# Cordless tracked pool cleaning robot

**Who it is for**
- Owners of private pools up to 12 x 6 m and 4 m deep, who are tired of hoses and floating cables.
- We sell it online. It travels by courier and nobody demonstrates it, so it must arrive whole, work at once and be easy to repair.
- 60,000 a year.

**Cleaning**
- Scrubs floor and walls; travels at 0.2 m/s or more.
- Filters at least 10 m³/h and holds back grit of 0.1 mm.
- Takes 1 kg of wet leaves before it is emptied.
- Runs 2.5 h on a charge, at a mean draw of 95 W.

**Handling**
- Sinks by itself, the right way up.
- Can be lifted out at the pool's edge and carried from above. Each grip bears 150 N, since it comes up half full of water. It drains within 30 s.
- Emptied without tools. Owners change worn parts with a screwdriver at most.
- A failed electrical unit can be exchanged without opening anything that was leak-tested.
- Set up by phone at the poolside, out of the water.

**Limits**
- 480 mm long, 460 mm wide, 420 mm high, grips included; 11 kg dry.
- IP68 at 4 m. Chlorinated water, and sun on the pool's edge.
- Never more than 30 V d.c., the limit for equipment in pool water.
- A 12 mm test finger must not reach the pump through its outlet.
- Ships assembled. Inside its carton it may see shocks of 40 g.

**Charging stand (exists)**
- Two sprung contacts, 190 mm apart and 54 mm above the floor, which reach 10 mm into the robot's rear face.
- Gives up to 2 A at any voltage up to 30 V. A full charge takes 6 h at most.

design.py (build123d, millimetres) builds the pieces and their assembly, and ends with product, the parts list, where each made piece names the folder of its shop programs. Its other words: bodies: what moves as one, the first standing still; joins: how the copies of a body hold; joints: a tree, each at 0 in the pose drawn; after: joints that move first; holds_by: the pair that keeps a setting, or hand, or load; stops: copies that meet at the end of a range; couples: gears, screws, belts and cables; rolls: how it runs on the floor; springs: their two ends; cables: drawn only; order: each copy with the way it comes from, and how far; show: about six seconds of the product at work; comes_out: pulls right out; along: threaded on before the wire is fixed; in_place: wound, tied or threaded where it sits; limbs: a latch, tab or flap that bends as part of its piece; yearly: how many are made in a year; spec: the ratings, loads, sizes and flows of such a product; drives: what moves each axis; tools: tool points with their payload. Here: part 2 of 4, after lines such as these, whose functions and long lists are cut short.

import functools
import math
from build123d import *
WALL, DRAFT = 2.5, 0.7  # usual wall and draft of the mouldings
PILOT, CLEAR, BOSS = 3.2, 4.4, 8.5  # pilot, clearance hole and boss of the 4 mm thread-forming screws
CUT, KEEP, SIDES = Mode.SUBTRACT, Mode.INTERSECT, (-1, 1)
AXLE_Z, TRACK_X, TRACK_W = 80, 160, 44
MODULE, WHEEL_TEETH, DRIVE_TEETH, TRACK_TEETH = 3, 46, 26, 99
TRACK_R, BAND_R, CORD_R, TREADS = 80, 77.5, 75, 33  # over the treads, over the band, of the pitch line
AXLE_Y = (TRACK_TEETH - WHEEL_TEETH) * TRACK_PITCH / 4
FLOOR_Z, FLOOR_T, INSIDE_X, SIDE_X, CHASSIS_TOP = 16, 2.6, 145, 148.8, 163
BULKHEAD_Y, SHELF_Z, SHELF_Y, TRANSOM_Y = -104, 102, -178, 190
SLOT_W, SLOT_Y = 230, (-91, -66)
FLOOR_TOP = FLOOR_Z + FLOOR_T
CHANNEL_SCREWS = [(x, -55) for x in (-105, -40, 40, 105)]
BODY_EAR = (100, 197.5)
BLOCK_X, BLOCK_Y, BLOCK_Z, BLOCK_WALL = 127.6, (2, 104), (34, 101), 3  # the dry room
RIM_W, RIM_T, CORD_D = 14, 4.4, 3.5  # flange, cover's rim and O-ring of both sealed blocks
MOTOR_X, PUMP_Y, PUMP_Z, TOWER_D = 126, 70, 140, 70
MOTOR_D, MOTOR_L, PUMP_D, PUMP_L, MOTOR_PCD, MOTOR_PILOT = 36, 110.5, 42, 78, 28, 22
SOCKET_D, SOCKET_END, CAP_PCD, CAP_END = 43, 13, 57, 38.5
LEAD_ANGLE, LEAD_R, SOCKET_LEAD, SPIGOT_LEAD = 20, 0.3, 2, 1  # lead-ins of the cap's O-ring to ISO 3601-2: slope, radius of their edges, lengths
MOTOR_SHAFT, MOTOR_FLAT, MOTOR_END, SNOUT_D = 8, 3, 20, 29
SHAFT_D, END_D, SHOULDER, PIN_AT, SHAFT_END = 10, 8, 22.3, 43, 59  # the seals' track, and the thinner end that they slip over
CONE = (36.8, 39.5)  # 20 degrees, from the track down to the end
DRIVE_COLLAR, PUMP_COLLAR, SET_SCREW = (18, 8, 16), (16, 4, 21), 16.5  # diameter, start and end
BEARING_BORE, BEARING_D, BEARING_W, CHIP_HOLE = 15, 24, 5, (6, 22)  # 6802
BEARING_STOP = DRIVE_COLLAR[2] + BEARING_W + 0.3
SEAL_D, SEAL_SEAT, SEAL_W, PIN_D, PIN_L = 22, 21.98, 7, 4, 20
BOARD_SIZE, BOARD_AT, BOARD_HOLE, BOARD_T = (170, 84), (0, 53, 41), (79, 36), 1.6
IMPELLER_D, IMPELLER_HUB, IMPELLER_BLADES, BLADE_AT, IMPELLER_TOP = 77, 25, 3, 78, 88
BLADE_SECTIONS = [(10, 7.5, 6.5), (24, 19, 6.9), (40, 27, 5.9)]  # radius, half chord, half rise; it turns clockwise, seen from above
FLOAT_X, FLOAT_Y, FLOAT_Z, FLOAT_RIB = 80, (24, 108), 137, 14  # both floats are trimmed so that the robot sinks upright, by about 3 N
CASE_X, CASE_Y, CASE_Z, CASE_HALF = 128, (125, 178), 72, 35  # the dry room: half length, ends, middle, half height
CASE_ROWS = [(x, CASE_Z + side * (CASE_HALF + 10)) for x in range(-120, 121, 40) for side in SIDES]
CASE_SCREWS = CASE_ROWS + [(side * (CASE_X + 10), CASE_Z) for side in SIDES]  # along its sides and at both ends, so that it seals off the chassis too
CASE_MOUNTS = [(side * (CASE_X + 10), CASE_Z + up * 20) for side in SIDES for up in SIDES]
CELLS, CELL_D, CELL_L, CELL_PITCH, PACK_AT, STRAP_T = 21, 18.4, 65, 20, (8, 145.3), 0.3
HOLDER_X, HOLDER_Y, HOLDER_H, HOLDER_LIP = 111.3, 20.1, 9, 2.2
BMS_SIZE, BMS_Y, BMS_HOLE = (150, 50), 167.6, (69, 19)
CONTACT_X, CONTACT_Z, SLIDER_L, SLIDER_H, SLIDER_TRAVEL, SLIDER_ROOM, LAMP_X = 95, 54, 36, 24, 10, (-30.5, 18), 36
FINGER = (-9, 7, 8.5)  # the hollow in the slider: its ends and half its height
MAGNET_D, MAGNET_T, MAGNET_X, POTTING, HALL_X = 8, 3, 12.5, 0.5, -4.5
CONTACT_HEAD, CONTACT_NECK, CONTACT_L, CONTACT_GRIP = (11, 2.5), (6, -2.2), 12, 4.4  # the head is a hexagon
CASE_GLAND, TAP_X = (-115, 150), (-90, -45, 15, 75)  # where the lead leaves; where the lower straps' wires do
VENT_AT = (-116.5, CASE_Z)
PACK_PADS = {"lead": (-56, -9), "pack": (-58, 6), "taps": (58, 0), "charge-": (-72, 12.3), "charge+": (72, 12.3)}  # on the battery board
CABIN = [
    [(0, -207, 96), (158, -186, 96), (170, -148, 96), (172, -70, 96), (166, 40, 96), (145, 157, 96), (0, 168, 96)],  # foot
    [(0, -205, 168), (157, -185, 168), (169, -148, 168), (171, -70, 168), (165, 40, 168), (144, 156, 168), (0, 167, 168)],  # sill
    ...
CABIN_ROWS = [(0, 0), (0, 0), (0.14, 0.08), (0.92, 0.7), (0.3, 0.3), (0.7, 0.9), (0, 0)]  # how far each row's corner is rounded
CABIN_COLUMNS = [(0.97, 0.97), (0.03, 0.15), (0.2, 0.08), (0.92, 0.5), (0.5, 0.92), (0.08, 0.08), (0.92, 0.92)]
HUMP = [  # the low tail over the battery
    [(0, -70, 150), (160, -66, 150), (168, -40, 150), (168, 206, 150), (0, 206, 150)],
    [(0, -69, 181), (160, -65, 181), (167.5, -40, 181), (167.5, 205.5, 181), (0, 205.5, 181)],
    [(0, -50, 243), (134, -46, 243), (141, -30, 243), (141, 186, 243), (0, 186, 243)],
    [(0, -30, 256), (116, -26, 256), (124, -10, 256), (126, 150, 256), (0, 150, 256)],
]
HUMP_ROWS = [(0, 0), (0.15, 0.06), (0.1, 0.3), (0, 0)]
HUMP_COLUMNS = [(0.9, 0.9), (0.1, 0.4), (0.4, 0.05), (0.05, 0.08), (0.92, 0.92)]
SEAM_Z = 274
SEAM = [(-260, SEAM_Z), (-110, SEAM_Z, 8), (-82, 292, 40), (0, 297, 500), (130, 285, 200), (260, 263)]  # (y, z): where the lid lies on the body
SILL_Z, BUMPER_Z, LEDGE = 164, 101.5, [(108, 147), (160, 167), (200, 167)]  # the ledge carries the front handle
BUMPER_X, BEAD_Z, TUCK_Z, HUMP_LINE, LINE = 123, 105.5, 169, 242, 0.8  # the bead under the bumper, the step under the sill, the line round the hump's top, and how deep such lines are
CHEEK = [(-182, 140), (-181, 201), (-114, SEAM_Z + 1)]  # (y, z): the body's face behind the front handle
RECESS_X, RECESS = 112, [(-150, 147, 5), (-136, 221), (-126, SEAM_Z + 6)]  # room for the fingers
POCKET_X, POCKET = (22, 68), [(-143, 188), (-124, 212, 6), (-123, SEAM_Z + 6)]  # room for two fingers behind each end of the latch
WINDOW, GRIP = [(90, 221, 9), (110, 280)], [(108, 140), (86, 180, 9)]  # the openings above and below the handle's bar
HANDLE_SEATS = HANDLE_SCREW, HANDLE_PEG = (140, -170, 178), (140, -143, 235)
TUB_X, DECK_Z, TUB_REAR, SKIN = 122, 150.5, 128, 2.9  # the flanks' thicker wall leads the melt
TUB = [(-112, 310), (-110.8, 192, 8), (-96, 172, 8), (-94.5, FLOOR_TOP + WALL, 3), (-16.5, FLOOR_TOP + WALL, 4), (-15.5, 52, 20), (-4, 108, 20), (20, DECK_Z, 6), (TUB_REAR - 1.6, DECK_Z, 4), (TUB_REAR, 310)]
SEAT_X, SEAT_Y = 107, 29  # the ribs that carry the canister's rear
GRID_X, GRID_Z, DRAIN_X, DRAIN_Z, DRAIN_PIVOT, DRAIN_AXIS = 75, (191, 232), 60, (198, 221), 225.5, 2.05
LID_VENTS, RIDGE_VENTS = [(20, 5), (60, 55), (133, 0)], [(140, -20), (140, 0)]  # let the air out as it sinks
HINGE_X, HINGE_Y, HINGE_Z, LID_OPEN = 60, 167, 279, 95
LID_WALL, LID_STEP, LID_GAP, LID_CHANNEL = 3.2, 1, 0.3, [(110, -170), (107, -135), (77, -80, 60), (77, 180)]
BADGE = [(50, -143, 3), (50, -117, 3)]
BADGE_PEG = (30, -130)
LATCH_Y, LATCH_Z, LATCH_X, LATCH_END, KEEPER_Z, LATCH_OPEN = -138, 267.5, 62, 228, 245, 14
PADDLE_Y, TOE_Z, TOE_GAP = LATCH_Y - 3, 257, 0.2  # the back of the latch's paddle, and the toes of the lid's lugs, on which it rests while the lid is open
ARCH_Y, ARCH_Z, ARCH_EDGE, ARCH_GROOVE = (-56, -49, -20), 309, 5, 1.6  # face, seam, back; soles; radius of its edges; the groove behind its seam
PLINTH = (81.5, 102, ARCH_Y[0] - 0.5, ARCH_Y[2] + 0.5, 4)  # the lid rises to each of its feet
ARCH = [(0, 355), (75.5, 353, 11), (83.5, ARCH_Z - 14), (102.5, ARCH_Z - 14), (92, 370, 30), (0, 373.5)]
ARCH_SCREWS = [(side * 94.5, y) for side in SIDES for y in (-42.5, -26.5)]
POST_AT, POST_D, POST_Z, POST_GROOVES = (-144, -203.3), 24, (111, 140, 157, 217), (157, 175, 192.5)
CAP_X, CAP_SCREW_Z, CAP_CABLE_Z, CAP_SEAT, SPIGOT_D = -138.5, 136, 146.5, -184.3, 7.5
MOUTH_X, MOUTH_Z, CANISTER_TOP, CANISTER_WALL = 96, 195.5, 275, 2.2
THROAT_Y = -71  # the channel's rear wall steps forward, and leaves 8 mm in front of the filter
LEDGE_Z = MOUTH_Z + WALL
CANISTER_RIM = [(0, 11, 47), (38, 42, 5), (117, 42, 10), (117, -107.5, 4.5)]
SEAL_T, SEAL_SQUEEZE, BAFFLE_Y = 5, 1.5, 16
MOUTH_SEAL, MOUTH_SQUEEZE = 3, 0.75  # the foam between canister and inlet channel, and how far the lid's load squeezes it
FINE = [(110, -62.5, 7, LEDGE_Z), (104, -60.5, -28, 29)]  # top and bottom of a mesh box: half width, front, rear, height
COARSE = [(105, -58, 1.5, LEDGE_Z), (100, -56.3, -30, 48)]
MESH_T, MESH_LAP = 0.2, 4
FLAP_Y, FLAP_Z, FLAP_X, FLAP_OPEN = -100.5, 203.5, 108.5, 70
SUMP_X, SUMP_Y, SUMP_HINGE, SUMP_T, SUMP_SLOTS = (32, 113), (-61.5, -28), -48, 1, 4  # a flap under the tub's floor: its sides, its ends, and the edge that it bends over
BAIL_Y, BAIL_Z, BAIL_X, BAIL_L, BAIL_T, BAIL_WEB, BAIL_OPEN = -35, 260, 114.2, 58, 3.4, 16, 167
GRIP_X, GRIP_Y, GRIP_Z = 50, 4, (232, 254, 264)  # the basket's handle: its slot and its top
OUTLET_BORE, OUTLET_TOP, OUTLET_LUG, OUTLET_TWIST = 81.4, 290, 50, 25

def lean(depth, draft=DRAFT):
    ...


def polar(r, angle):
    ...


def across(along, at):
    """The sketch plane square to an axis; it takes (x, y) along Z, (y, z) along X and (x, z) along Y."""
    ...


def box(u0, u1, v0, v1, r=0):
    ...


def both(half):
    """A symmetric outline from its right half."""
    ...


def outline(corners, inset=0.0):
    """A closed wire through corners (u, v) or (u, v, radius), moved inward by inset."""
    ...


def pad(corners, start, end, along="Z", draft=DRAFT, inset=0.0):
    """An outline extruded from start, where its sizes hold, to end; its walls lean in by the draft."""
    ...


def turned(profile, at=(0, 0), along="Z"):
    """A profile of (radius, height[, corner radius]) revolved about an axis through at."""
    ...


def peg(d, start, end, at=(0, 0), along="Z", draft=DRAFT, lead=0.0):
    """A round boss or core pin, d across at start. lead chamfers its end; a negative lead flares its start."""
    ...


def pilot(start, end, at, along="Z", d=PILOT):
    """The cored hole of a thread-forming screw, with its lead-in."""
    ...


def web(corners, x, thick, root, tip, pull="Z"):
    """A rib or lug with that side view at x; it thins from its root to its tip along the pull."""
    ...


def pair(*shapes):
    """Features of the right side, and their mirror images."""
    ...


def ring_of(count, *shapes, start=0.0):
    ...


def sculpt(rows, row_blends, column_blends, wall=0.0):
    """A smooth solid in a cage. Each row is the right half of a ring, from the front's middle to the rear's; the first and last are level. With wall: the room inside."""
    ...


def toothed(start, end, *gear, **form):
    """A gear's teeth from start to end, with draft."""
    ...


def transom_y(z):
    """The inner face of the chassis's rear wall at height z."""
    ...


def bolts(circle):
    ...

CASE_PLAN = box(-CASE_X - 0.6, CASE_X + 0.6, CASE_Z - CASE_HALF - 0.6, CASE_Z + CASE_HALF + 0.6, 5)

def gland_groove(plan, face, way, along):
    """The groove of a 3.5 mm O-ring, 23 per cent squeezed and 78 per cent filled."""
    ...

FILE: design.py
def make_heat_sleeve():
    """Leads the pump motor's 15 W through the tower's wall into the water."""
    low, top, r = BLOCK_Z[1] + 1, PUMP_Z - 0.5, TOWER_D / 2 - BLOCK_WALL
    with BuildPart() as sleeve:
        add(turned([(PUMP_D / 2 + 1, low), (r - 0.02, low), (r - 0.02 - lean(top - low), top), (PUMP_D / 2 - 0.3, top), (PUMP_D / 2 + 0.05, low + 1)], (0, PUMP_Y)))
    return sleeve.part


def make_seal_cap():
    """Two seals are pressed in, with grease between them. On a drive it then slips over the bearing, and its shoulder keeps the shaft in."""
    r, seat, flange = BEARING_D / 2 + 0.01, SHOULDER + 2 * SEAL_W, SOCKET_END + WALL
    spigot, tip, step = SOCKET_D / 2 - 2, BLOCK_WALL + 0.2, BLOCK_WALL + 3.4
    ring_seat = [(SOCKET_D / 2 - 0.15, step, LEAD_R), (spigot, step), (spigot, tip + SPIGOT_LEAD, LEAD_R), (spigot - lean(SPIGOT_LEAD, LEAD_ANGLE), tip, LEAD_R)]
    with BuildPart() as cap:
        add(pad(box(-25, 25, -25, 25, 5), SOCKET_END, flange))
        add(turned([(0, SOCKET_END), (SOCKET_D / 2 - 0.05, SOCKET_END), *ring_seat, (17.7, tip), (17.6, SOCKET_END - 0.01), (0, SOCKET_END - 0.01)]))
        add(peg(SNOUT_D, flange, CAP_END, lead=0.8))
        add(turned([(0, BLOCK_WALL), (r + 0.6, BLOCK_WALL), (r + 0.6, SOCKET_END), (r, SOCKET_END + 1), (r, BEARING_STOP), (SEAL_D / 2 + 0.25, BEARING_STOP), (SEAL_SEAT / 2, SHOULDER), (SEAL_SEAT / 2, seat), (7.5, seat), (7.5, CAP_END), (0, CAP_END)]), mode=CUT)
        add([peg(CLEAR, SOCKET_END, flange, at, draft=0) for at in bolts(CAP_PCD)], mode=CUT)
    return cap.part


def shaft_body(collar, *steps):
    """A shaft from its collar, over further steps, to the seals' track and the end that takes the hub."""
    (d, start, _), r = collar, END_D / 2
    with BuildPart() as shaft:
        add(turned([(0, start), (d / 2 - 0.5, start), (d / 2, start + 0.5), *steps, (SHAFT_D / 2, steps[-1][1]), (SHAFT_D / 2, CONE[0]), (r, CONE[1]), (r, SHAFT_END - 0.5), (r - 0.5, SHAFT_END), (0, SHAFT_END)]))
        add(turned([(0, SHAFT_END), (2.2, SHAFT_END), (2, SHAFT_END - 0.2), (2, SHAFT_END - 10.3), (1.65, SHAFT_END - 10.3), (1.65, SHAFT_END - 11.5), (0, SHAFT_END - 12.5)]), mode=CUT)  # M4
        add(peg(PIN_D, -SHAFT_D, SHAFT_D, (0, PIN_AT), "Y", 0), mode=CUT)
    return shaft.part


def make_output_shaft():
    """A track's shaft. Its D-bore takes the torque from the motor's flat, and stops on the end of the motor's shaft."""
    (d, start, end), seat, bore, (chips, deep) = DRIVE_COLLAR, BEARING_BORE / 2, MOTOR_SHAFT / 2 + 0.015, CHIP_HOLE
    with BuildPart() as shaft:
        add(shaft_body(DRIVE_COLLAR, (d / 2, end - 0.5), (d / 2 - 0.5, end), (seat, end), (seat, BEARING_STOP - 0.3), (seat - 0.3, BEARING_STOP)))
        add(peg(2 * bore, start, MOTOR_END, draft=0) & pad(box(-bore - 1, MOTOR_FLAT + 0.015, -bore - 1, bore + 1), start, MOTOR_END, draft=0), mode=CUT)
        add(turned([(0, start), (bore + 0.4, start), (chips / 2, start + bore + 0.4 - chips / 2), (chips / 2, deep), (0, deep + 0.3 * chips)]), mode=CUT)  # lead-in, and room for the broach's chips
    return shaft.part


def make_pump_shaft():
    """Its round bore keeps the impeller true, and stops on the end of the motor's shaft; a set screw on the flat takes the 0.3 N m."""
    (d, start, end), bore = PUMP_COLLAR, MOTOR_SHAFT / 2 + 0.01
    with BuildPart() as shaft:
        add(shaft_body(PUMP_COLLAR, (d / 2, end - 0.5), (d / 2 - 0.5, end)))
        add([peg(2 * bore, start, MOTOR_END, draft=0, lead=-0.4), peg(4, 0, d, (0, SET_SCREW), "X", 0)], mode=CUT)
    return shaft.part


def shaft_room(slot_end):
    """What a hub leaves free for the output shaft, its cross pin and its screw."""
    start = PIN_AT - 3
    return [peg(END_D + 0.48, start, SHAFT_END, draft=0.5, lead=-0.4), pad(box(-PIN_D / 2 - 0.08, PIN_D / 2 + 0.08, -PIN_L / 2 - 0.3, PIN_L / 2 + 0.3), start, slot_end, draft=0.5), peg(CLEAR, SHAFT_END, SHAFT_END + WALL, draft=0)]


def make_drive_gear():
    start, end, rim = PIN_AT - 3, PIN_AT + 12, MODULE * (DRIVE_TEETH - 2.5) / 2 - 3
    with BuildPart() as gear:
        add(toothed(start, end, MODULE, DRIVE_TEETH))
        add([peg(2 * rim, start, start + 6), peg(2 * rim, end, start + 9)], mode=CUT)
        add([peg(END_D + 6, start + 7, start), peg(END_D + 6, start + 7, SHAFT_END + WALL, lead=0.5), pad(box(-4.6, 4.6, -PIN_L / 2 - 3, PIN_L / 2 + 3, 2), start + 7, start)])
        add(ring_of(6, pad(box(6, rim + 1, -1, 1), start + 8, end - 0.5)))
        add(shaft_room(PIN_AT + PIN_D / 2 + 0.2), mode=CUT)
    return gear.part


def blade(low=None, share=1.0):
    """One of the impeller's twisted blades along +x; with low, all that lies under that share of its chord down to that height."""
    middle = lambda half, rise: [(-share * half, BLADE_AT - share * rise), (share * half, BLADE_AT + share * rise)]
    sections = []
    for r, half, rise in BLADE_SECTIONS:
        (a, za), (b, zb) = middle(half, rise)
        thick = 0.9 * math.hypot(half, rise) / half
        sections.append(across("X", r) * outline([(a, za - thick), (b, zb - thick), (b, zb + thick), (a, za + thick)] if low is None else [(a, low), (b, low), (b, zb), (a, za)]))
    return Solid.make_loft(sections)


def make_impeller():
    start, top, r = PIN_AT - 3, IMPELLER_TOP, IMPELLER_HUB / 2
    with BuildPart() as impeller:
        add(ring_of(IMPELLER_BLADES, blade() & peg(IMPELLER_D, start, top, draft=0)))
        add(ring_of(IMPELLER_BLADES, blade(SHAFT_END + 4, 0.98) & peg(IMPELLER_HUB + 1.2, top, SHAFT_END + 4, draft=1)))  # under each blade the hub's draft runs the other way
        add(turned([(0, start), (6.7, start), (7, SHAFT_END), (r, SHAFT_END + 4), (r - 0.5, top, 1), (r - 2.5, top), (r - 3, SHAFT_END + 5), (6, SHAFT_END + WALL), (0, SHAFT_END + WALL)]))
        add(pad(box(-4.2, 4.2, -r + 0.4, r - 0.4, 3), SHAFT_END + 4, start))
        add([*shaft_room(SHAFT_END - 1), turned([(0, top), (r - 2.5, top), (r - 3, SHAFT_END + 5), (6, SHAFT_END + WALL), (0, SHAFT_END + WALL)])], mode=CUT)
    return impeller.part


def make_float():
    (front, rear), top = FLOAT_Y, DECK_Z - WALL
    with BuildPart() as foam:
        add(pad(box(-FLOAT_X, FLOAT_X, front, rear, 8), FLOAT_Z, top, draft=1.5))
        add([pad(box(side * (FLOAT_X - 0.2), side * (FLOAT_X - 14), y, y + 14, 4), FLOAT_Z, BLOCK_Z[1] + BLOCK_WALL, draft=1) for side in SIDES for y in (front + 6, rear - 22)])  # legs
        add([peg(TOWER_D + 6, FLOAT_Z, top, (0, PUMP_Y), draft=-1), pad(box(-22, 22, PUMP_Y, rear + 5), FLOAT_Z, top, draft=-1), peg(BOSS + 3, FLOAT_Z, top, outlet_screw(), draft=-1)], mode=CUT)
    return foam.part


def make_main_board():
    return bare_board(BOARD_SIZE, BOARD_HOLE)


def bare_board(size, hole):
    with BuildPart() as board:
        with BuildSketch():
            Rectangle(*size)
            with GridLocations(2 * hole[0], 2 * hole[1], 2, 2):
                Circle(1.6, mode=CUT)
        extrude(amount=BOARD_T)
    return board.part


# ---------------------------------------------------------------- battery block
def cell_at(k):
    """The cells stand in a zigzag of two rows; each three in turn are in parallel."""
    return (k - CELLS // 2) * CELL_PITCH / 2, (k % 2 - 0.5) * CELL_PITCH * math.sin(math.radians(60))


GLAND_SEAT = Pos(*CASE_GLAND, CASE_Z + CASE_HALF + 0.6 + BLOCK_WALL - lean(CASE_Y[1] - CASE_GLAND[1], 0.6)) * Rot(0.6, 0, 0)


def case_body(inset, end):
    return pad(CASE_PLAN, CASE_Y[1], end, "Y", 0.6, inset)


def make_battery_case():
    front, mouth = CASE_Y
    with BuildPart() as case:
        add(case_body(-BLOCK_WALL, front - BLOCK_WALL))
        fillet(case.edges().group_by(Axis.Y)[0], 4)
        add(pad(CASE_PLAN, mouth, mouth - BLOCK_WALL, "Y", inset=0.6 - RIM_W))
        add([*[peg(BOSS, mouth - 1, mouth - 15, at, "Y") for at in CASE_SCREWS], *[peg(BOSS, mouth - 1, mouth - 18, at, "Y") for at in CASE_MOUNTS]])
        add([web([(mouth - 1, CASE_Z + up * CASE_HALF), (mouth - 1, z), (mouth - 14, z), (front + 6, CASE_Z + up * (CASE_HALF + 3))], x, 2.4, mouth, front, "Y") for x, z in CASE_ROWS for up in [math.copysign(1, z - CASE_Z)] if x > CASE_GLAND[0] or up < 0])  # buttresses
        add(case_body(0, front), mode=CUT)
        add([pad(box(x, x + side * 2, CASE_Z - CASE_HALF - 1, CASE_Z + CASE_HALF + 1), front - 1, front + 16, "Y") for side in SIDES for x in [PACK_AT[0] + side * (HOLDER_X + 0.05)]])  # ends of the pack
        add([*[pilot(mouth, mouth - 13, at, "Y") for at in CASE_SCREWS], *[pilot(mouth, mouth - 16, at, "Y") for at in CASE_MOUNTS], GLAND_SEAT * peg(12.2, -BLOCK_WALL - 1, 1, draft=0), peg(12.2, front, front - BLOCK_WALL, VENT_AT, "Y", 0)], mode=CUT)
    return case.part


def make_battery_cover():
    mouth, face = CASE_Y[1], CASE_Y[1] + BLOCK_WALL
    posts = [(side * BMS_HOLE[0], CASE_Z + up * BMS_HOLE[1]) for side in SIDES for up in SIDES]
    pocket = box(*SLIDER_ROOM, CASE_Z - SLIDER_H / 2 - 0.35, CASE_Z + SLIDER_H / 2 + 0.35, 1)
    with BuildPart() as cover:
        add(pad(CASE_PLAN, mouth, mouth + RIM_T, "Y", inset=0.6 - RIM_W))
        add(pad(CASE_PLAN, face, mouth + RIM_T, "Y", -30, 3), mode=CUT)
        add([peg(BOSS, face, transom_y(z - 4), (x, z), "Y") for x, z in CASE_MOUNTS])
        add([pad(box(x - 8, x + 8, z - 1.1, z + 1.1), mouth, PACK_AT[1] + HOLDER_Y + 0.05, "Y") for x in (PACK_AT[0] - 60, PACK_AT[0], PACK_AT[0] + 60) for z in (CASE_Z - CASE_HALF + 4, CASE_Z + CASE_HALF - 4)])  # hold the pack
        add([*[peg(6.5, mouth, BMS_Y + BOARD_T, at, "Y") for at in posts], *pair(peg(11, mouth, face - CONTACT_GRIP, (CONTACT_X, CONTACT_Z), "Y"))])
        head = [(CONTACT_X + x, CONTACT_Z + z) for x, z in (polar(CONTACT_HEAD[0] / math.sqrt(3), 60 * k) for k in range(6))]
        add(pair(pad(head, face, face + 1.5, "Y", inset=-2.2) - pad(head, face, face + 1.5, "Y", -DRAFT, -0.15)))  # keeps a contact from turning
        add(pad(pocket, face, transom_y(CASE_Z - SLIDER_H), "Y", inset=-2.2) - pad(pocket, face, transom_y(CASE_Z), "Y", -DRAFT))  # guide of the slider
        add([pad(box(SLIDER_ROOM[0] - 1, -SLIDER_L / 2 - SLIDER_TRAVEL, CASE_Z + up * 3, CASE_Z + up * 5), face, face + 5, "Y", 0.5) for up in SIDES])  # its stops, which guide the spring
        add([gland_groove(CASE_PLAN, mouth, 1, "Y"), *[pilot(BMS_Y + BOARD_T, mouth - 1, at, "Y", 2.3) for at in posts], *[peg(CLEAR, mouth, TRANSOM_Y, at, "Y", -0.5) for at in CASE_SCREWS + CASE_MOUNTS]], mode=CUT)
        add([*pair(peg(CONTACT_NECK[0] + 0.2, face - CONTACT_GRIP, face, (CONTACT_X, CONTACT_Z), "Y", 0), peg(CONTACT_NECK[0] + 3.8, face - 1.15, face, (CONTACT_X, CONTACT_Z), "Y", 0)), peg(4.1, mouth, face, (LAMP_X, CASE_Z), "Y", 0)], mode=CUT)
    return cover.part


def make_cell_holder():
    """One end of the pack; the cells' ends lie on z = 0."""
    with BuildPart() as holder:
        add(pad(both([(HOLDER_X, -HOLDER_Y, 10), (HOLDER_X, -4, 3), (HOLDER_X - 14.3, HOLDER_Y, 3)]), -HOLDER_LIP, HOLDER_H, draft=0.55))
        add([peg(CELL_D + 0.1, 0, HOLDER_H, cell_at(k), draft=-0.55) for k in range(CELLS)], mode=CUT)
        add(pad(both([(HOLDER_X - 3, -14.5, 2), (HOLDER_X - 3, -8), (HOLDER_X - 16.3, 14.5)]), 0, -HOLDER_LIP, draft=0), mode=CUT)  # room for the straps
        add([*[peg(4, 0, HOLDER_H, (cell_at(k)[0], 16.3 * (-1) ** k), draft=-0.55) for k in range(1, CELLS - 1)], *pair(peg(3, 0, HOLDER_H, (HOLDER_X - 9, 3.2), draft=-0.55))], mode=CUT)  # cored out
        add([pad(box(x - 2.5, x + 2.5, 10, HOLDER_Y + 1), 0, -HOLDER_LIP, draft=0) for x in TAP_X], mode=CUT)
    return holder.part


def strap_outline(count):
    """A strap over the first cells of the zigzag."""
    last = [cell_at(k)[0] for k in (count - 2, count - 1)][:: 1 if count % 2 == 0 else -1]
    low, high, slant = cell_at(0)[1] - 4, cell_at(1)[1] + 4, 2.3
    return [(cell_at(0)[0] - 4.5 - slant, low, 1), (last[0] + 4.5 + slant * (-1) ** (count + 1), low, 1), (last[1] + 4.5 + slant * (-1) ** count, high, 1), (cell_at(1)[0] - 4.5 + slant, high, 1)]


def make_cell_strap():
    with BuildPart() as strap:
        add(pad(strap_outline(6), 0, STRAP_T, draft=0))
    return strap.part


def make_end_strap():
    with BuildPart() as strap:
        add(pad(strap_outline(3), 0, STRAP_T, draft=0))
    return strap.part


def make_battery_board():
    x, y = PACK_PADS["pack"]
    with BuildPart() as board:
        add(bare_board(BMS_SIZE, BMS_HOLE))
        add(peg(3, 0, BOARD_T, (x - 2.16, y), draft=0), mode=CUT)  # takes the peg of the Micro-Fit header
    return board.part


def make_contact():
    """A stud with an M4 thread; its head bears on z = 0."""
    (head, high), (neck, end) = CONTACT_HEAD, CONTACT_NECK
    with BuildPart() as stud:
        add([hexagon(head, 0, high), turned([(0, 0), (neck / 2, 0), (neck / 2, end), (2, end - 1), (2, 0.4 - CONTACT_L), (1.6, -CONTACT_L), (0, -CONTACT_L)])])
    return stud.part


def make_light_pipe():
    with BuildPart() as pipe:
        add([peg(8, 0, 2, lead=0.5), peg(4.05, 0, -8, draft=0.5, lead=0.3)])
    return pipe.part


def make_slider():
    """Its back lies on z = 0; it moves toward -x."""
    high, (start, end, half) = transom_y(CASE_Z - SLIDER_H) - CASE_Y[1] - BLOCK_WALL - 0.3, FINGER
    with BuildPart() as slider:
        add(pad(box(-SLIDER_L / 2, SLIDER_L / 2, -SLIDER_H / 2, SLIDER_H / 2, 1.5), 0, high))
        add(pad(box(start, end, -half, half, 3), high, 1.6, draft=3), mode=CUT)  # takes a fingertip
        add([pad(box(*ends, side * 6, side * (SLIDER_H / 2 - 2), 1), 0, high - 2.2) for side in SIDES for ends in ((2 - SLIDER_L / 2, start - 2), (end + 2, SLIDER_L / 2 - 2))], mode=CUT)  # cored out
        add([peg(MAGNET_D + 0.2, 0, POTTING + MAGNET_T, (MAGNET_X, 0)), pad(box(-SLIDER_L / 2, -SLIDER_L / 2 + 5.5, -2.9, 2.9), 0, high, draft=0)], mode=CUT)  # magnet, spring
    return slider.part


# ---------------------------------------------------------------- body, handles and lid
@functools.cache
def cabin(wall=0.0):
    return sculpt(CABIN, CABIN_ROWS, CABIN_COLUMNS, wall)


@functools.cache
def hump(wall=0.0):
    return sculpt(HUMP, HUMP_ROWS, HUMP_COLUMNS, wall)


def over_seam(grow=0.0):
    return pad([*SEAM, (260, 400), (-260, 400)], -220, 220, "X", 0, -grow)


def handle_room(grow=0.0):
    """What the front handle takes of the skin."""
    return pad([(-260, 130), *CHEEK, (-260, SEAM_Z + 1)], -220, 220, "X", 0, -grow) & pad(both([*LEDGE, (200, 300)]), -270, 0, "Y", 0, -grow)


def recesses(grow=0.0):
    """The hollow behind the front handle, the pockets behind the latch, and the notches that seat the handle's bosses."""
    middle = pad([(-260, RECESS[0][1]), *RECESS, (-260, RECESS[-1][1])], -130, 130, "X", 0, -grow) & pad(box(-RECESS_X, RECESS_X, -270, 0), 140, 290, draft=-DRAFT, inset=-grow)
    pocket = pad([(-150, POCKET[0][1]), *POCKET, (-150, POCKET[-1][1])], 0, 100, "X", 0, -grow) & pad(box(*POCKET_X, -160, -100), 180, 290, draft=-DRAFT, inset=-grow)
    return [middle, *pair(pocket, *[pad(box(x - 6, x + 6, -230, y), z - 6 - grow, z + 42, draft=-DRAFT, inset=-grow) for x, y, z in HANDLE_SEATS])]


def tub(grow=0.0):
    """The suction chamber, in which the canister stands"""
    return pad(TUB, -130, 130, "X", 0, -grow) & pad(box(-TUB_X, TUB_X, -150, 150), 310, 10, draft=0.55, inset=-grow * SKIN / WALL)


def under_sill():
    """All below the body's lower edge: the sill, and the bumper with its cut corners."""
    with BuildPart() as under:
        add(pad(both([(RECESS_X + 5, -140), (RECESS_X + 5, -162), (230, -162), (230, 260)]), -50, SILL_Z, draft=0))
        add(pad(both([(BUMPER_X, BUMPER_Z), (INSIDE_X - 1, 130), (INSIDE_X, 131), (230, 131), (230, -50)]), -260, -139, "Y", 0))
        add(pair(peg(2 * TRACK_R + 5, INSIDE_X, 230, (-AXLE_Y, AXLE_Z), "X", 0)))  # wheel arches
    return under.part


def sill_tuck():
    """The step by which the sill draws in over the tracks."""
    return pad(box(-230, 230, -AXLE_Y - 10, 260), SILL_Z - 1, TUCK_Z, draft=0).cut(cabin(LINE), hump(LINE))


def tub_back(z):
    """The outer face of the tub's rear wall at height z."""
    return TUB_REAR + WALL - 1.6 * (310 - z) / (310 - DECK_Z)


def tail_y(z):
    """The sloping rear face of the hump at height z."""
    (_, y0, z0), (_, y1, z1) = HUMP[1][-1], HUMP[2][-1]
    return y0 + (y1 - y0) * (z - z0) / (z1 - z0)


def front_pins(start=-215):
    """Holes for the front handle's screws and pegs, and for the front cap's screw and spigot."""
    return [*pair(*[peg(d, start, y + 4, (x, z), "Y", 0) for d, (x, y, z) in zip((CLEAR, 7.3), HANDLE_SEATS)]), *[peg(d, start, CAP_SEAT + 1, (CAP_X, z), "Y", 0) for d, z in ((CLEAR, CAP_SCREW_Z), (SPIGOT_D + 0.3, CAP_CABLE_Z))]]


def rear_windows(end=215):
    return [pad(box(-GRID_X, GRID_X, *GRID_Z, 4), 170, end, "Y", -DRAFT, 0.3), pad(box(-DRAIN_X, DRAIN_X, *DRAIN_Z, 4), TUB_REAR - 4, 171, "Y", 0)]


def hinge_pin_holes(end=HINGE_X + 8, d=PIN_D - 0.08):
    return pair(peg(d, HINGE_X - 8, end, (HINGE_Y, HINGE_Z), "X", 0))

def hook_windows():
    """The cores that form the twist lock's hooks, each with its detent."""
    wall = OUTLET_LUG + 0.4
    return ring_of(2, pad([(OUTLET_LUG - 4.2, -5), (wall, -5), (wall, 2.4), (OUTLET_LUG - 0.45, 3.4), (wall - 0.2, 5), (OUTLET_LUG - 4.2, 5)], DECK_Z + WALL, DECK_Z - WALL - 1, draft=-DRAFT))


def sump_slots():
    """The drains at the tub's lowest point, over one of the sump flaps"""
    pitch = (SUMP_X[1] - SUMP_X[0] - 4) / SUMP_SLOTS
    return [pad(box(x + 1.5, x + pitch - 1.5, SUMP_HINGE + 4, SUMP_Y[1] - 3.5, 2), FLOOR_TOP, FLOOR_TOP + WALL, draft=0) for x in (SUMP_X[0] + 2 + k * pitch for k in range(SUMP_SLOTS))]


def make_body():
    with BuildPart() as body:
        add([cabin(), hump() - pad(box(-200, 200, -100, 220), HUMP_LINE, 260, draft=0), hump(LINE), cabin(-1.2) & pad(box(-BUMPER_X - 3, BUMPER_X + 3, -220, -170), BUMPER_Z - 1, BEAD_Z, draft=0)])
        add([over_seam(), handle_room(), *recesses(), sill_tuck()], mode=CUT)
        with BuildPart(mode=CUT):
            add([cabin(SKIN), hump(SKIN)])
            add([over_seam(SKIN + 0.5), handle_room(WALL), *recesses(WALL)], mode=CUT)
            add(pair(peg(BOSS + 0.7, SILL_Z + 60, CHASSIS_TOP - 20, BODY_EAR, draft=0.55) + pad(box(BODY_EAR[0] - 1.3, BODY_EAR[0] + 1.3, BODY_EAR[1], 220), SILL_Z + 60, CHASSIS_TOP - 20, draft=0.55)), mode=CUT)
            add(pad(box(CAP_X - 5.5, CAP_X + 5.5, -200, CAP_SEAT), CAP_SCREW_Z - 4.5, SILL_Z, draft=0), mode=CUT)  # seat of the front cap's screw
        add(under_sill(), mode=CUT)
        add([tub(WALL) - over_seam(1), *pair(peg(BOSS - 0.6, SILL_Z + 1, CHASSIS_TOP, BODY_EAR, draft=0))])
        add(tub(), mode=CUT)
        add(pair(pad(box(SEAT_X, TUB_X, SEAT_Y - 1.3, SEAT_Y + 1.3), DECK_Z, MOUTH_Z, draft=0.55)))
        add(pair(*sump_slots()), mode=CUT)
        hook = pad([(OUTLET_LUG - 1, DECK_Z), (OUTLET_LUG + 3, DECK_Z), (OUTLET_LUG + 2.9, DECK_Z + 2 * WALL), (OUTLET_LUG - 4, DECK_Z + 2 * WALL), (OUTLET_LUG - 4, DECK_Z + WALL), (OUTLET_LUG - 1, DECK_Z + WALL)], -5, 5, "Y", 0)
        stop = pad(box(OUTLET_LUG - 4, OUTLET_LUG + 2.9, -7.4, -5), DECK_Z, DECK_Z + 2 * WALL, draft=0)
        guide = turned([(38, DECK_Z), (OUTLET_BORE / 2 - 0.5, DECK_Z), (OUTLET_BORE / 2 - 0.55, DECK_Z + 2.4), (OUTLET_BORE / 2 - 1.1, DECK_Z + 3), (38.1, DECK_Z + 3)])
        add([Pos(0, PUMP_Y) * s for s in (*ring_of(2, hook, stop), guide)])  # twist lock of the outlet, which the water's swirl tightens
        add(peg(BOSS, DECK_Z - 1, DECK_Z - 12.5, outlet_screw()))  # boss of the screw that locks it
        lug = [(HINGE_Y - 12, 244), (HINGE_Y + 6, 244), (HINGE_Y + 5.5, HINGE_Z + 5.5, 5.4), (HINGE_Y - 5.5, HINGE_Z + 5.5, 5.4), (HINGE_Y - 5.6, HINGE_Z - 3), (HINGE_Y - 12, HINGE_Z - 3)]
        lugs = [*[web(lug, HINGE_X + side * 3.9, 4, 243, 290) for side in SIDES], pad(box(HINGE_X - 3, HINGE_X + 3, HINGE_Y - 2.5, HINGE_Y + 0.33), 246.5, HINGE_Z - 5.8)]  # the open lid leans on the web between them
        add([s.cut(cabin(WALL / 2), hump(WALL / 2)) for s in pair(*lugs)])
        add(pad([(LATCH_Y - 3, KEEPER_Z + 1), (LATCH_Y - 1.5, KEEPER_Z), (-130, KEEPER_Z - 0.1), (-130, KEEPER_Z + 3.5), (LATCH_Y - 1.5, KEEPER_Z + 3.4), (LATCH_Y - 3, KEEPER_Z + 2.2)], -20, 20, "X", 0))  # keeper of the latch
        add([pad([(LATCH_Y - 1, KEEPER_Z + 3), (-130, KEEPER_Z + 3), (-129, KEEPER_Z + 10)], x - 1, x + 1, "X", 0) for x in (-18, 0, 18)])
        add([*front_pins(), *rear_windows(), *hinge_pin_holes(), *[Pos(0, PUMP_Y) * s for s in hook_windows()], peg(TOWER_D, DECK_Z - WALL, DECK_Z, (0, PUMP_Y), draft=0), *pair(*[peg(8, 290, 300, at) for at in RIDGE_VENTS])], mode=CUT)
        add([pad(box(-SLOT_W / 2, SLOT_W / 2, *SLOT_Y, 2), FLOOR_TOP, FLOOR_TOP + WALL, draft=0), *[peg(BOSS + 0.5, FLOOR_TOP, FLOOR_TOP + WALL, at, draft=0) for at in CHANNEL_SCREWS], *pair(pilot(CHASSIS_TOP, CHASSIS_TOP + 30, BODY_EAR)), pilot(DECK_Z, DECK_Z - 11, outlet_screw())], mode=CUT)
    return body.part


def handle_openings(grow=0.0):
    return [pad(both([*WINDOW, (WINDOW[-1][0], 300)]), -190, -110, "Y", inset=-grow) + pad(both([*WINDOW, (WINDOW[-1][0], 300)]), -190, -230, "Y", -DRAFT, -grow), pad(both(GRIP), -215, -160, "Y", inset=-grow)]


def make_front_handle():
    with BuildPart() as handle:
        add(cabin() & handle_room(-0.2))
        add([over_seam(0.1), *handle_openings()], mode=CUT)
        with BuildPart(mode=CUT):
            add(cabin(WALL) & pad(box(-200, 200, -260, -100), 130, 290, draft=0))
            add([*handle_openings(WALL), pad(box(-1.2, 1.2, 170, 225), -210, -150, "Y", 0.55)], mode=CUT)
        add([boss & cabin(1) for boss in pair(*[peg(BOSS, y, y - 24, (x, z), "Y", -0.55) for x, y, z in HANDLE_SEATS])])
        x, y, z = HANDLE_PEG
        add(pair(peg(7, y, y + 6, (x, z), "Y", 0.55, 0.8)))  # where no driver reaches
        x, y, z = HANDLE_SCREW
        add([rib & cabin(1) & handle_room(-0.4) for rib in pair(pad(box(x - 1.4, x + 1.4, z, 252), -195, -120, "Y", 0.55))])
        add([gusset & cabin(1) for gusset in pair(web([(y - 24, z), (y - 1, z), (y - 1, z + 5), (y - 24, z + 32)], x, 2.6, y - 24, y, "Y"))])  # they take the lift
        add([hole & cabin(WALL - 0.2) for hole in pair(pilot(y, y - 22, (x, z), "Y"), peg(3.8, HANDLE_PEG[1] + 6, HANDLE_PEG[1] - 22, HANDLE_PEG[::2], "Y", 0.5))], mode=CUT)
    return handle.part


def lid_channel():
    """The lid's middle lies a step below its shoulders."""
    return pad(both(LID_CHANNEL), 260, 320, draft=0) - cabin(LID_STEP)


def latch_pin_hole(end, d):
    return peg(d, -end, end, (LATCH_Y, LATCH_Z), "X", 0)


def under_plinths(grow=0.0):
    return pair(pad(box(*PLINTH), ARCH_Z - 3.5 + grow, ARCH_Z - 9, draft=-60, inset=0.8))


def make_lid():
    heel = [polar(r, LID_OPEN - 90) for r in (5, 9.5)]  # points straight down when the lid is open
    ear = [(HINGE_Y + y, HINGE_Z + z, *r) for y, z, *r in [(-52, 14), (-14, 4.5), (-5.2, 3), (-5, -5, 4.8), (4.9, -5, 4.8), *heel, (8.5, 9, 8), (-12, 22, 12), (-52, 21)]]
    toe = [(PADDLE_Y + TOE_GAP / 2, LATCH_Z - 3), (PADDLE_Y + TOE_GAP, TOE_Z), (PADDLE_Y + 3, TOE_Z, 1)]
    lug = [(LATCH_Y - 4.2, LATCH_Z - 1.7, 3), *toe, (LATCH_Y + 5.6, LATCH_Z - 4.2, 4), (LATCH_Y + 6, 292), (LATCH_Y - 4.6, 292)]
    sole = CANISTER_TOP + SEAL_T - SEAL_SQUEEZE
    with BuildPart() as lid:
        add(cabin() & over_seam(-LID_GAP))
        add(lid_channel(), mode=CUT)
        add(pair(pad(box(*PLINTH), ARCH_Z, ARCH_Z - 6.5, draft=-60)))
        with BuildPart(mode=CUT):
            add([cabin(LID_WALL) & pad(box(-200, 200, -200, 200), SEAM_Z - 5, 320, draft=0), *under_plinths()])
        add((pad(both(CANISTER_RIM), sole, 310, draft=-0.55, inset=0.3) - pad(both(CANISTER_RIM), sole, 310, draft=0.55, inset=1.9)) & cabin(2))  # bears on the canister's seal
        baffle = pad(box(CANISTER_RIM[-1][0] - 1, 160, BAFFLE_Y - 0.8, BAFFLE_Y + 0.8), sole, 310, draft=-0.55)
        baffle = (baffle & over_seam(-LID_GAP)) + (baffle & tub(-0.3))
        add([s & cabin(2) for s in pair(baffle)])  # shut the pump's side of the tub off from the latch's opening
        add(turned([(37, OUTLET_TOP + 0.3), (40.5, OUTLET_TOP + 0.3), (40.7, 306), (37, 306)], (0, PUMP_Y)) & cabin(2))  # collar over the outlet
        add([s & cabin(2) for s in (*pair(web(lug, 5.4, 3.6, 293, TOE_Z - 1)), pad(box(-4.5, 4.5, LATCH_Y + 3.75, LATCH_Y + 5.7), LATCH_Z + 4, 292, draft=0))])
        add([s - cabin(2) for s in pair(pad(ear, HINGE_X - 2, HINGE_X + 2, "X", 0))])
        add([peg(76, OUTLET_TOP, 310, (0, PUMP_Y), draft=-DRAFT), *hinge_pin_holes(d=PIN_D + 0.25), latch_pin_hole(8, PIN_D + 0.25), *pair(peg(3.2, 280, 300, BADGE_PEG, draft=0), *[peg(3, 297, 310, at, draft=0) for at in LID_VENTS])], mode=CUT)
        add([peg(CLEAR, ARCH_Z - 4, ARCH_Z, at, draft=0) for at in ARCH_SCREWS], mode=CUT)
    return lid.part


def make_badge():
    with BuildPart() as badge:
        add(pad(both(BADGE), 270, 310, draft=0) & cabin(LID_STEP - 1.8))
        add(cabin(LID_STEP - 0.05), mode=CUT)
        add([s & cabin(0) for s in pair(peg(3, 286.5, 300, BADGE_PEG, draft=-0.55))])  # locating pegs
    return badge.part


def make_latch():
    front, plate, top, low = LATCH_Y - 8.5, PADDLE_Y, LATCH_Z + 4.7, LATCH_Z - 5.5
    bar = [(front, top, 1), (front, low, 1), (plate - WALL, low), (plate - WALL, LATCH_END), (plate, LATCH_END), (plate, low + 2.1), (front + 2.2, low + 2.2), (front + 2.2, top - 1.9), (LATCH_Y + 3, top - 1.7), (LATCH_Y + 3, top)]
    with BuildPart() as latch:
        add(pad(bar, -LATCH_X, LATCH_X, "X", 0))
        add(pad(both([(LATCH_X - 3, LATCH_END, 5), (LATCH_X, low - 2), (LATCH_X, top + 1)]), front - 1, LATCH_Y + 5, "Y", 0), mode=KEEP)
        add(pad(box(-4, 4, LATCH_END + 0.5, low + 1), plate - WALL + 0.5, plate - WALL - 2, "Y", 15))  # rib down the paddle
        add(pair(web([(front + 1, low + 1), (LATCH_Y + 3.8, low + 1.5, 3), (LATCH_Y + 3.8, top - 0.5, 1), (front + 1, top - 0.5)], 9.1, 3.9, front, LATCH_Y + 5, "Y")))  # knuckles
        add(pad([(plate - 1, KEEPER_Z - 0.1), (plate + 4, KEEPER_Z - 0.1), (plate + 4, KEEPER_Z - 1.2), (plate + 3, KEEPER_Z - 2.5), (plate - 1, KEEPER_Z - 2.6)], -16, 16, "X", 0))  # hook, straight under the pin
        add(pair(*[web([(plate - 1, KEEPER_Z - 2), (plate + 3.3, KEEPER_Z - 2), (plate - 1, KEEPER_Z - 9)], x, 2, plate - 1, plate + 4, "Y") for x in (6.5, 14.5)]))  # its lead-in
        add([pad(box(-7.2, 7.2, low + 2.2, top + 1), front - 1, LATCH_Y + 5, "Y", -0.6), latch_pin_hole(12, PIN_D - 0.08)], mode=CUT)
    return latch.part


def arch_outline():
    return [(*ARCH[0], 1500), *ARCH[1:-1], (*ARCH[-1], 1500), *[(-x, *rest) for x, *rest in ARCH[-2:0:-1]]]


def arch_half(face, draft, wall=0.0, inset=0.0):
    """The arch from its seam to one face, with round edges; with wall, the room inside."""
    seam, way = ARCH_Y[1], math.copysign(1, face - ARCH_Y[1])
    with BuildPart() as half:
        add(pad(arch_outline(), seam, face - way * wall, "Y", draft, wall + inset))
        rim = half.edges().group_by(Axis.Y)[-1 if way > 0 else 0]
        if wall:
            chamfer(rim, 0.6 * (ARCH_EDGE - wall))
        else:
            fillet(rim, ARCH_EDGE)
        add(pad(box(-120, 120, ARCH_Z + wall, 400), seam, face, "Y", 0 if way > 0 and not wall else DRAFT), mode=KEEP)  # the arch's soles lie flat
    return half.part


def sole_holes():
    (x, front), (_, rear) = ARCH_SCREWS[2:]
    return [*[pilot(ARCH_Z, ARCH_Z + 9.5, at) for at in ARCH_SCREWS], *pair(pad(box(x - 2, x + 2.5, front + 4, rear - 4, 1), ARCH_Z, ARCH_Z + 9.5))]


def make_arch():
    """With its face welded on all round, it holds air, and helps to keep the robot upright."""
    x, y = ARCH_SCREWS[2]
    with BuildPart() as arch:
        add(arch_half(ARCH_Y[2], 2))
        add(arch_half(ARCH_Y[2], 2, WALL), mode=CUT)
        add([s & arch_half(ARCH_Y[2], 2, 1) for s in pair(pad(box(x - BOSS / 2, x + 10, ARCH_Z + 0.5, ARCH_Z + 11.5), ARCH_Y[2] - 2, y - 4.5, "Y"))])  # screw blocks
        groove = ARCH_Y[1] + ARCH_GROOVE, ARCH_Y[1]
        add([*sole_holes(), pad(box(-120, 120, ARCH_Z - 1, 400), *groove, "Y", 0) - pad(arch_outline(), *groove, "Y", 2, LINE)], mode=CUT)
    return arch.part


def make_arch_face():
    bead = ARCH_Y[1], ARCH_Y[1] - 1.8
    with BuildPart() as face:
        add([arch_half(ARCH_Y[0], 3, inset=LINE), pad(arch_outline(), *bead, "Y", 3) & pad(box(-120, 120, ARCH_Z, 400), *bead, "Y")])
        add(arch_half(ARCH_Y[0], 3, WALL), mode=CUT)
        for x, z in [(-45, 363), (45, 363), (-88.5, 330), (88.5, 330)]:  # ribs that locate it in the arch
            rib = box(x - 0.9, x + 0.9, z - 11, z + 11) if abs(x) < 60 else box(x - 11, x + 11, z - 0.9, z + 0.9)
            add(pad(rib, ARCH_Y[0] + 1, ARCH_Y[1] + 2, "Y") & (arch_half(ARCH_Y[0], 3, 1.8) + arch_half(ARCH_Y[2], 2, WALL + 0.05)))
    return face.part


def make_post():
    (_, _, foot, top), r = POST_Z, POST_D / 2
    grooves = [p for z in POST_GROOVES for p in ((r, z), (r - 1.3, z + 0.1), (r - 1.3, z + 8.5), (r, z + 8.6))]
    with BuildPart() as post:
        add(turned([(r - 4, foot - 5), (r - 2.9, foot - 5), (r - 2.55, foot - 4.5), (r - 2.55, foot), (r - 1.3, foot), *grooves[2:], (r, top - 1.5, 5), (3, top), (0, top), (0, top - WALL), (r - 4.6, top - 3.5, 2)]))
        add(ring_of(3, pad(box(4.25, r - 3.5, -0.8, 0.8), foot + 30, top - 2, draft=-0.5), start=90))  # the aerial is glued between them
    return post.part


def cap_cone(wall=0.0):
    (tip, neck, top, _), (x, y), r = POST_Z, POST_AT, POST_D / 2
    rounds = [((x + 7.5 - 0.8 * wall, y + 2.5 - 0.6 * wall, tip + 1.8 * wall), 3.2 - 0.8 * wall), ((x + 5.5, y + 1, tip + 12), 6 - wall), ((x, y, neck), r - 0.2 - wall), ((x, y, top), r - wall)]
    return Solid.make_loft([Wire.make_circle(size, Plane(at)) for at, size in rounds], ruled=True)


def cap_holes():
    return [pilot(CAP_SEAT - 3, POST_AT[1] + 1.5, (CAP_X, CAP_SCREW_Z), "Y"), peg(3.9, CAP_SEAT, POST_AT[1] + 3, (CAP_X, CAP_CABLE_Z), "Y", 0.5)]


def make_front_cap():
    with BuildPart() as cap:
        add([cap_cone(), *[peg(BOSS + 0.5, POST_AT[1] + 3, CAP_SEAT, (CAP_X, z), "Y") for z in (CAP_SCREW_Z, CAP_CABLE_Z)]])
        add([cabin(-0.03), cap_cone(WALL)], mode=CUT)
        add(peg(SPIGOT_D, POST_AT[1] + 12, CAP_SEAT - 0.5, (CAP_X, CAP_CABLE_Z), "Y", 0.5))  # spigot in the bumper
        add(cap_holes(), mode=CUT)
    return cap.part


def grid_slots():
    rows = [(GRID_Z[0] + 7.5 + 8.7 * k, k % 2) for k in range(4)]
    return [pad(box(x - 9.5, x + 9.5, z - 2.8, z + 2.8, 2.7), 185, 212, "Y", 0) for z, odd in rows for x in range(-57 + 11 * odd, 58, 23)]


def grid_duct(inset=0.0):
    return pad(box(-GRID_X, GRID_X, *GRID_Z, 4), 206, tub_back(GRID_Z[1]) + 0.05 - bool(inset), "Y", -0.55 if inset else 0.55, inset + 0.1)


def tail_slope(start, end, half=120):
    """A layer along the hump's rear face."""
    return pad([(tail_y(z) + out, z) for z, out in ((180, start), (180, end), (270, end), (270, start))], -half, half, "X", 0)


def grid_catch():
    return tail_y(sum(GRID_Z) / 2 - 5) - SKIN * 1.05


def arm_slot():
    """The slit that frees one of the grid's snap arms."""
    middle, catch = sum(GRID_Z) / 2, grid_catch()
    arm = pad(box(catch - 27, catch, middle - 5, middle + 5), GRID_X - 5, GRID_X + 3, "X", 0) & tail_slope(-60, -SKIN * 1.05 - 0.1)
    return (pad(box(catch - 26, catch + 5, middle - 6.5, middle + 6.5), GRID_X - 4, GRID_X + 2, "X", 0) & tail_slope(-60, 0.03)) - arm


def make_rear_grid():
    (low, high), middle, catch = GRID_Z, sum(GRID_Z) / 2, grid_catch()
    with BuildPart() as grid:
        add(pad(both([(GRID_X + 22, low - 4.5, 4), (GRID_X + 10, high + 4, 6)]), 180, 212, "Y", 0) & tail_slope(0.03, 2.6))
        add((grid_duct() - grid_duct(2.9)) & tail_slope(-90, 1))
        add(pair(pad([(GRID_X - 1, catch - 9), (GRID_X - 0.35, catch - 9), (GRID_X + 0.8, catch - 4), (GRID_X + 0.8, catch), (GRID_X - 1, catch)], middle - 5, middle + 5, "Z", 0) & tail_slope(-30, -SKIN * 1.05 - 0.1)))  # barbs
        add([*pair(arm_slot()), *grid_slots(), pad(box(TUB_REAR - 5, tub_back(DRAIN_PIVOT) + 4, DRAIN_PIVOT - 1.95, DRAIN_PIVOT + 1.95, 1.9), -GRID_X - 1, GRID_X + 1, "X", 0)], mode=CUT)
    return grid.part


def make_drain_flap():
    seat, (low, high) = tub_back(DRAIN_PIVOT), DRAIN_Z
    with BuildPart() as flap:
        add(pad([(tub_back(low - 3) + 0.02, low - 3), (seat + 1.8, low - 3), (seat + 2, high), (seat + 3.6, DRAIN_PIVOT - 1), (seat + 3.6, DRAIN_PIVOT + 2.6), (seat + 1.6, DRAIN_PIVOT + 2.6), (seat + 1.6, DRAIN_PIVOT - 1), (seat + 0.02, high + 2.5)], 2.7 - GRID_X, GRID_X - 2.7, "X", 0))
        add(pair(peg(3.5, GRID_X - 9, GRID_X - 0.8, (seat + DRAIN_AXIS, DRAIN_PIVOT), "X", 0, 0.3)))
    return flap.part


# ---------------------------------------------------------------- water path
def sump_holes():
    return [at for at in CHANNEL_SCREWS if at[0] > 0]


def make_sump_flap():
    """Suction holds it shut against the tub's floor; out of the pool, the water bends it down and runs out."""
    with BuildPart() as flap:
        add(pad(box(*SUMP_X, *SUMP_Y, 2), 0, SUMP_T, draft=0))
        add([peg(BOSS + 0.2, 0, SUMP_T, at, draft=0) for at in sump_holes()], mode=CUT)
    return flap.part


def channel_body(wall=0.0):
    """The inlet channel's passage, or with wall its outside."""
    foot, low = FLOOR_TOP + WALL, FLOOR_TOP + WALL - (not wall)
    flare = both([(SLOT_W / 2, foot - 9), (SLOT_W / 2 - 0.2, foot + 5, 6), (MOUTH_X + 1.5, 66, 25), (MOUTH_X, MOUTH_Z + 9)])
    (front, rear), top = SLOT_Y, MOUTH_Z + 9
    side = [(front, foot - 9), (rear, foot - 9), (rear - 0.2, foot + 4, 10), (THROAT_Y, foot + 24, 30), (THROAT_Y - lean(top - foot - 24, 0.55), top), (front + lean(top - foot + 9, 0.55), top)]
    return pad(flare, -100, -55, "Y", 0, -wall) & pad(side, -130, 130, "X", 0, -wall) & pad(box(-130, 130, -100, -55), low, MOUTH_Z + (MOUTH_SQUEEZE - MOUTH_SEAL if wall else 1), draft=0)


def mouth(wall=0.0):
    """The plan of the channel's upper end, inside or with wall outside."""
    foot = FLOOR_TOP + WALL
    return box(-MOUTH_X - wall - 0.1, MOUTH_X + wall + 0.1, SLOT_Y[0] + lean(MOUTH_Z - foot + 9, 0.55) - wall, THROAT_Y - lean(MOUTH_Z - foot - 24, 0.55) + wall)


def mouth_pegs():
    """Where the pegs stand that hold the foam under the canister, in front of the mouth and behind it."""
    plan = mouth(5)
    return [(x, y) for x in (-84, -28, 28, 84) for y in (plan[0][1], plan[2][1])]


def make_inlet_channel():
    foot = FLOOR_TOP + WALL
    with BuildPart() as channel:
        add([channel_body(1.9), pad(box(-SLOT_W / 2 - 3.5, SLOT_W / 2 + 3.5, SLOT_Y[0] - 2.2, CHANNEL_SCREWS[0][1] + 6, 2), foot, foot + WALL)])
        add(pad([(-95, foot), (-91.6, foot), (-93.4, foot + 2), (-95, foot + 2)], -125, 125, "X", 0), mode=CUT)  # clears the tub's corner
        add([channel_body(), *[peg(CLEAR, foot, foot + WALL, at, draft=0) for at in CHANNEL_SCREWS]], mode=CUT)
    return channel.part


def corners_of(sizes, z, inset=0.0):
    """Half width, front and rear of a mesh box at height z."""
    (*top, z1), (*bottom, z0) = sizes
    half, front, rear = (b + (t - b) * (z - z0) / (z1 - z0) for t, b in zip(top, bottom))
    return half - inset, front + inset, rear - inset * 1.02


def mesh_box(sizes, inset=0.0, top=LEDGE_Z):
    bottom = sizes[1][3] + inset
    (w1, f1, r1), (w0, f0, r0) = corners_of(sizes, top, inset), corners_of(sizes, bottom, inset)
    return pad([(f0, bottom), (r0, bottom), (r1, top), (f1, top)], -130, 130, "X", 0) & pad(both([(w0, bottom), (w1, top)]), -80, 30, "Y", 0)


def mesh_windows(sizes, reach=6):
    """The windows of a mesh box, by the way that each wall's slide leaves: two tiers, four across the long walls."""
    low, high = sizes[1][3] + 9, LEDGE_Z - 11
    tiers, windows = [(low, (low + high) / 2 - 2), ((low + high) / 2 + 2, high)], {"-Y": [], "+Y": [], "+X": []}
    for z0, z1 in tiers:
        (w0, f0, r0), (w1, f1, r1) = corners_of(sizes, z0, 8.5), corners_of(sizes, z1, 8.5)
        for a, b in [(-1, -0.5), (-0.5, 0), (0, 0.5), (0.5, 1)]:
            pane = [(a * w0 + 2 * (a > -1), z0, 2), (b * w0 - 2 * (b < 1), z0, 2), (b * w1 - 2 * (b < 1), z1, 2), (a * w1 + 2 * (a > -1), z1, 2)]
            windows["-Y"].append(pad(pane, f0 - 3, sizes[0][1] - reach, "Y", 0))
            windows["+Y"].append(pad(pane, r0 + 3, sizes[0][2] + reach, "Y", 0))
        windows["+X"].append(pad([(f0, z0, 2), (r0, z0, 2), (r1, z1, 2), (f1, z1, 2)], w0 + 3, sizes[0][0] + reach, "X", 0))
    return {**windows, "-X": [w.mirror(Plane.YZ) for w in windows["+X"]]}


def mesh_seats(sizes):
    """Where the cloths lie, flush with the inside of a mesh box: front, rear, right and left, each from x = 0 or y = 0 at the height of its lower edge."""
    low, high = sizes[1][3] + 9 - MESH_LAP, LEDGE_Z
    (w0, f0, r0), (w1, f1, r1) = corners_of(sizes, low, CANISTER_WALL), corners_of(sizes, high, CANISTER_WALL)
    seat = lambda origin, run, rise: Plane(origin, x_dir=run, z_dir=Vector(run).cross(Vector(rise))).location
    sunk = Pos(0, 0, -MESH_T)
    return [seat((0, f0, low), (-1, 0, 0), (0, f1 - f0, high - low)) * sunk, seat((0, r0, low), (1, 0, 0), (0, r1 - r0, high - low)) * sunk,
            seat((w0, 0, low), (0, 1, 0), (w1 - w0, 0, high - low)), seat((-w0, 0, low), (0, 1, 0), (w0 - w1, 0, high - low)) * sunk]


def mesh_outline(sizes, end):
    low, high = sizes[1][3] + 9 - MESH_LAP, LEDGE_Z - 11 + MESH_LAP
    (w0, f0, r0), (w1, f1, r1) = corners_of(sizes, low, 8.5 - MESH_LAP), corners_of(sizes, high, 8.5 - MESH_LAP)
    return [(f0, 0, 1), (r0, 0, 1), (r1, high - low, 1), (f1, high - low, 1)] if end else both([(w0, 0, 1), (w1, high - low + 2, 1)])


def mesh_cloth(sizes, end):
    with BuildPart() as cloth:
        add(pad(mesh_outline(sizes, end), 0, MESH_T, draft=0))
    return cloth.part


def mesh_cloths(sizes):
    """A box's four cloths, which lie on the mould's core while the frame is moulded over their edges."""
    return [at * pad(mesh_outline(sizes, k > 1), 0, MESH_T, draft=0) for k, at in enumerate(mesh_seats(sizes))]


def make_fine_mesh():
    return mesh_cloth(FINE, False)


def make_fine_end_mesh():
    return mesh_cloth(FINE, True)


def make_coarse_mesh():
    return mesh_cloth(COARSE, False)


def make_coarse_end_mesh():
    return mesh_cloth(COARSE, True)


def collar(inset=0.0, low=MOUTH_Z):
    return pad(both(CANISTER_RIM), CANISTER_TOP, low, draft=0.55, inset=inset)


def flap_pin_holes(start, end, d):
    return pair(peg(d, start, end, (FLAP_Y, FLAP_Z), "X", 0))


def bail_pin_holes(start, end, d):
    return pair(peg(d, start, end, (BAIL_Y, BAIL_Z), "X", 0))


def make_bail():
    """The canister's handle; it lies folded forward under the lid."""
    front, inner = BAIL_Y - BAIL_L, BAIL_X - BAIL_T
    with BuildPart() as bail:
        for up in SIDES:
            add(pad(both([(BAIL_X, BAIL_Y + 5), (BAIL_X, front, 10)]), BAIL_Z, BAIL_Z + up * 4.5) - pad(both([(inner, BAIL_Y + 6), (inner, front + BAIL_T, 6.6)]), BAIL_Z, BAIL_Z + up * 4.5, draft=-DRAFT))
            add(pad(both([(inner + 1, front + BAIL_WEB), (inner + 1, front + 5), (inner - 6, front + 1)]), BAIL_Z, BAIL_Z + up * 1.3))  # web that stiffens the bar
        add(pad([(front - 1, BAIL_Z - 4.5), (BAIL_Y + 4.5, BAIL_Z - 4.5, 4.4), (BAIL_Y + 4.5, BAIL_Z + 4.5, 4.4), (front - 1, BAIL_Z + 4.5)], -BAIL_X, BAIL_X, "X", 0), mode=KEEP)
        add(bail_pin_holes(inner - 1, BAIL_X, PIN_D + 0.25), mode=CUT)
    return bail.part


def make_canister():
    with BuildPart() as canister:
        add([collar(), mesh_box(FINE), pad(both(CANISTER_RIM), CANISTER_TOP - 5, CANISTER_TOP - 7.5, inset=-4.1) & pad(box(-130, 130, -120, 42), 260, 280, draft=0) - peg(2 * 46, 260, 280, (0, PUMP_Y), draft=0)])
        add(pad(mouth(4.2), MOUTH_Z, MOUTH_Z - 5) - pad(mouth(2.1), MOUTH_Z, MOUTH_Z - 5, draft=-8))  # socket over the inlet channel
        add([pad(box(x - 4.2, x + 4.2, y - 4.2, y + 4.2), MOUTH_Z, MOUTH_Z - 5.5, draft=-DRAFT) for x, y in mouth_pegs()], mode=CUT)  # gaps for the ears of its foam,
        add([peg(3.5, MOUTH_Z, MOUTH_Z - 4.5, at, lead=0.5) for at in mouth_pegs()])  # and the pegs that hold them
        add(pair(peg(9, BAIL_X + 1, BAIL_X + 6.5, (BAIL_Y, BAIL_Z), "X")))
        add([collar(CANISTER_WALL, LEDGE_Z), mesh_box(FINE, CANISTER_WALL, LEDGE_Z + 1), pad(mouth(), LEDGE_Z, MOUTH_Z, draft=0)], mode=CUT)
        add(pair(pad(box(FLAP_X + 0.3, FLAP_X + 3.3, FLAP_Y - 6, FLAP_Y + 4), LEDGE_Z, FLAP_Z + 4.5)))
        add(pad(box(FLAP_X - 8, FLAP_X + 1, FLAP_Y - 6, FLAP_Y - 3.3), LEDGE_Z, FLAP_Z + 11, draft=0))  # the spring's leg bears here
        add(pair(pad(box(BAIL_X - BAIL_T - 1, BAIL_X + 1.2, BAIL_Y - 35.5, BAIL_Y - 33), LEDGE_Z, BAIL_Z - 4.5, draft=0.55)))  # the bail lies on these
        add([*[w for wall in mesh_windows(FINE).values() for w in wall], *flap_pin_holes(FLAP_X, 120, 2.92), *bail_pin_holes(BAIL_X, BAIL_X + 7, PIN_D - 0.08), *mesh_cloths(FINE)], mode=CUT)
    return canister.part


def grip_slot(end):
    return pad(box(10 - GRIP_X, GRIP_X - 10, *GRIP_Z[:2], 10), GRIP_Y - 2, end, "Y", 0)
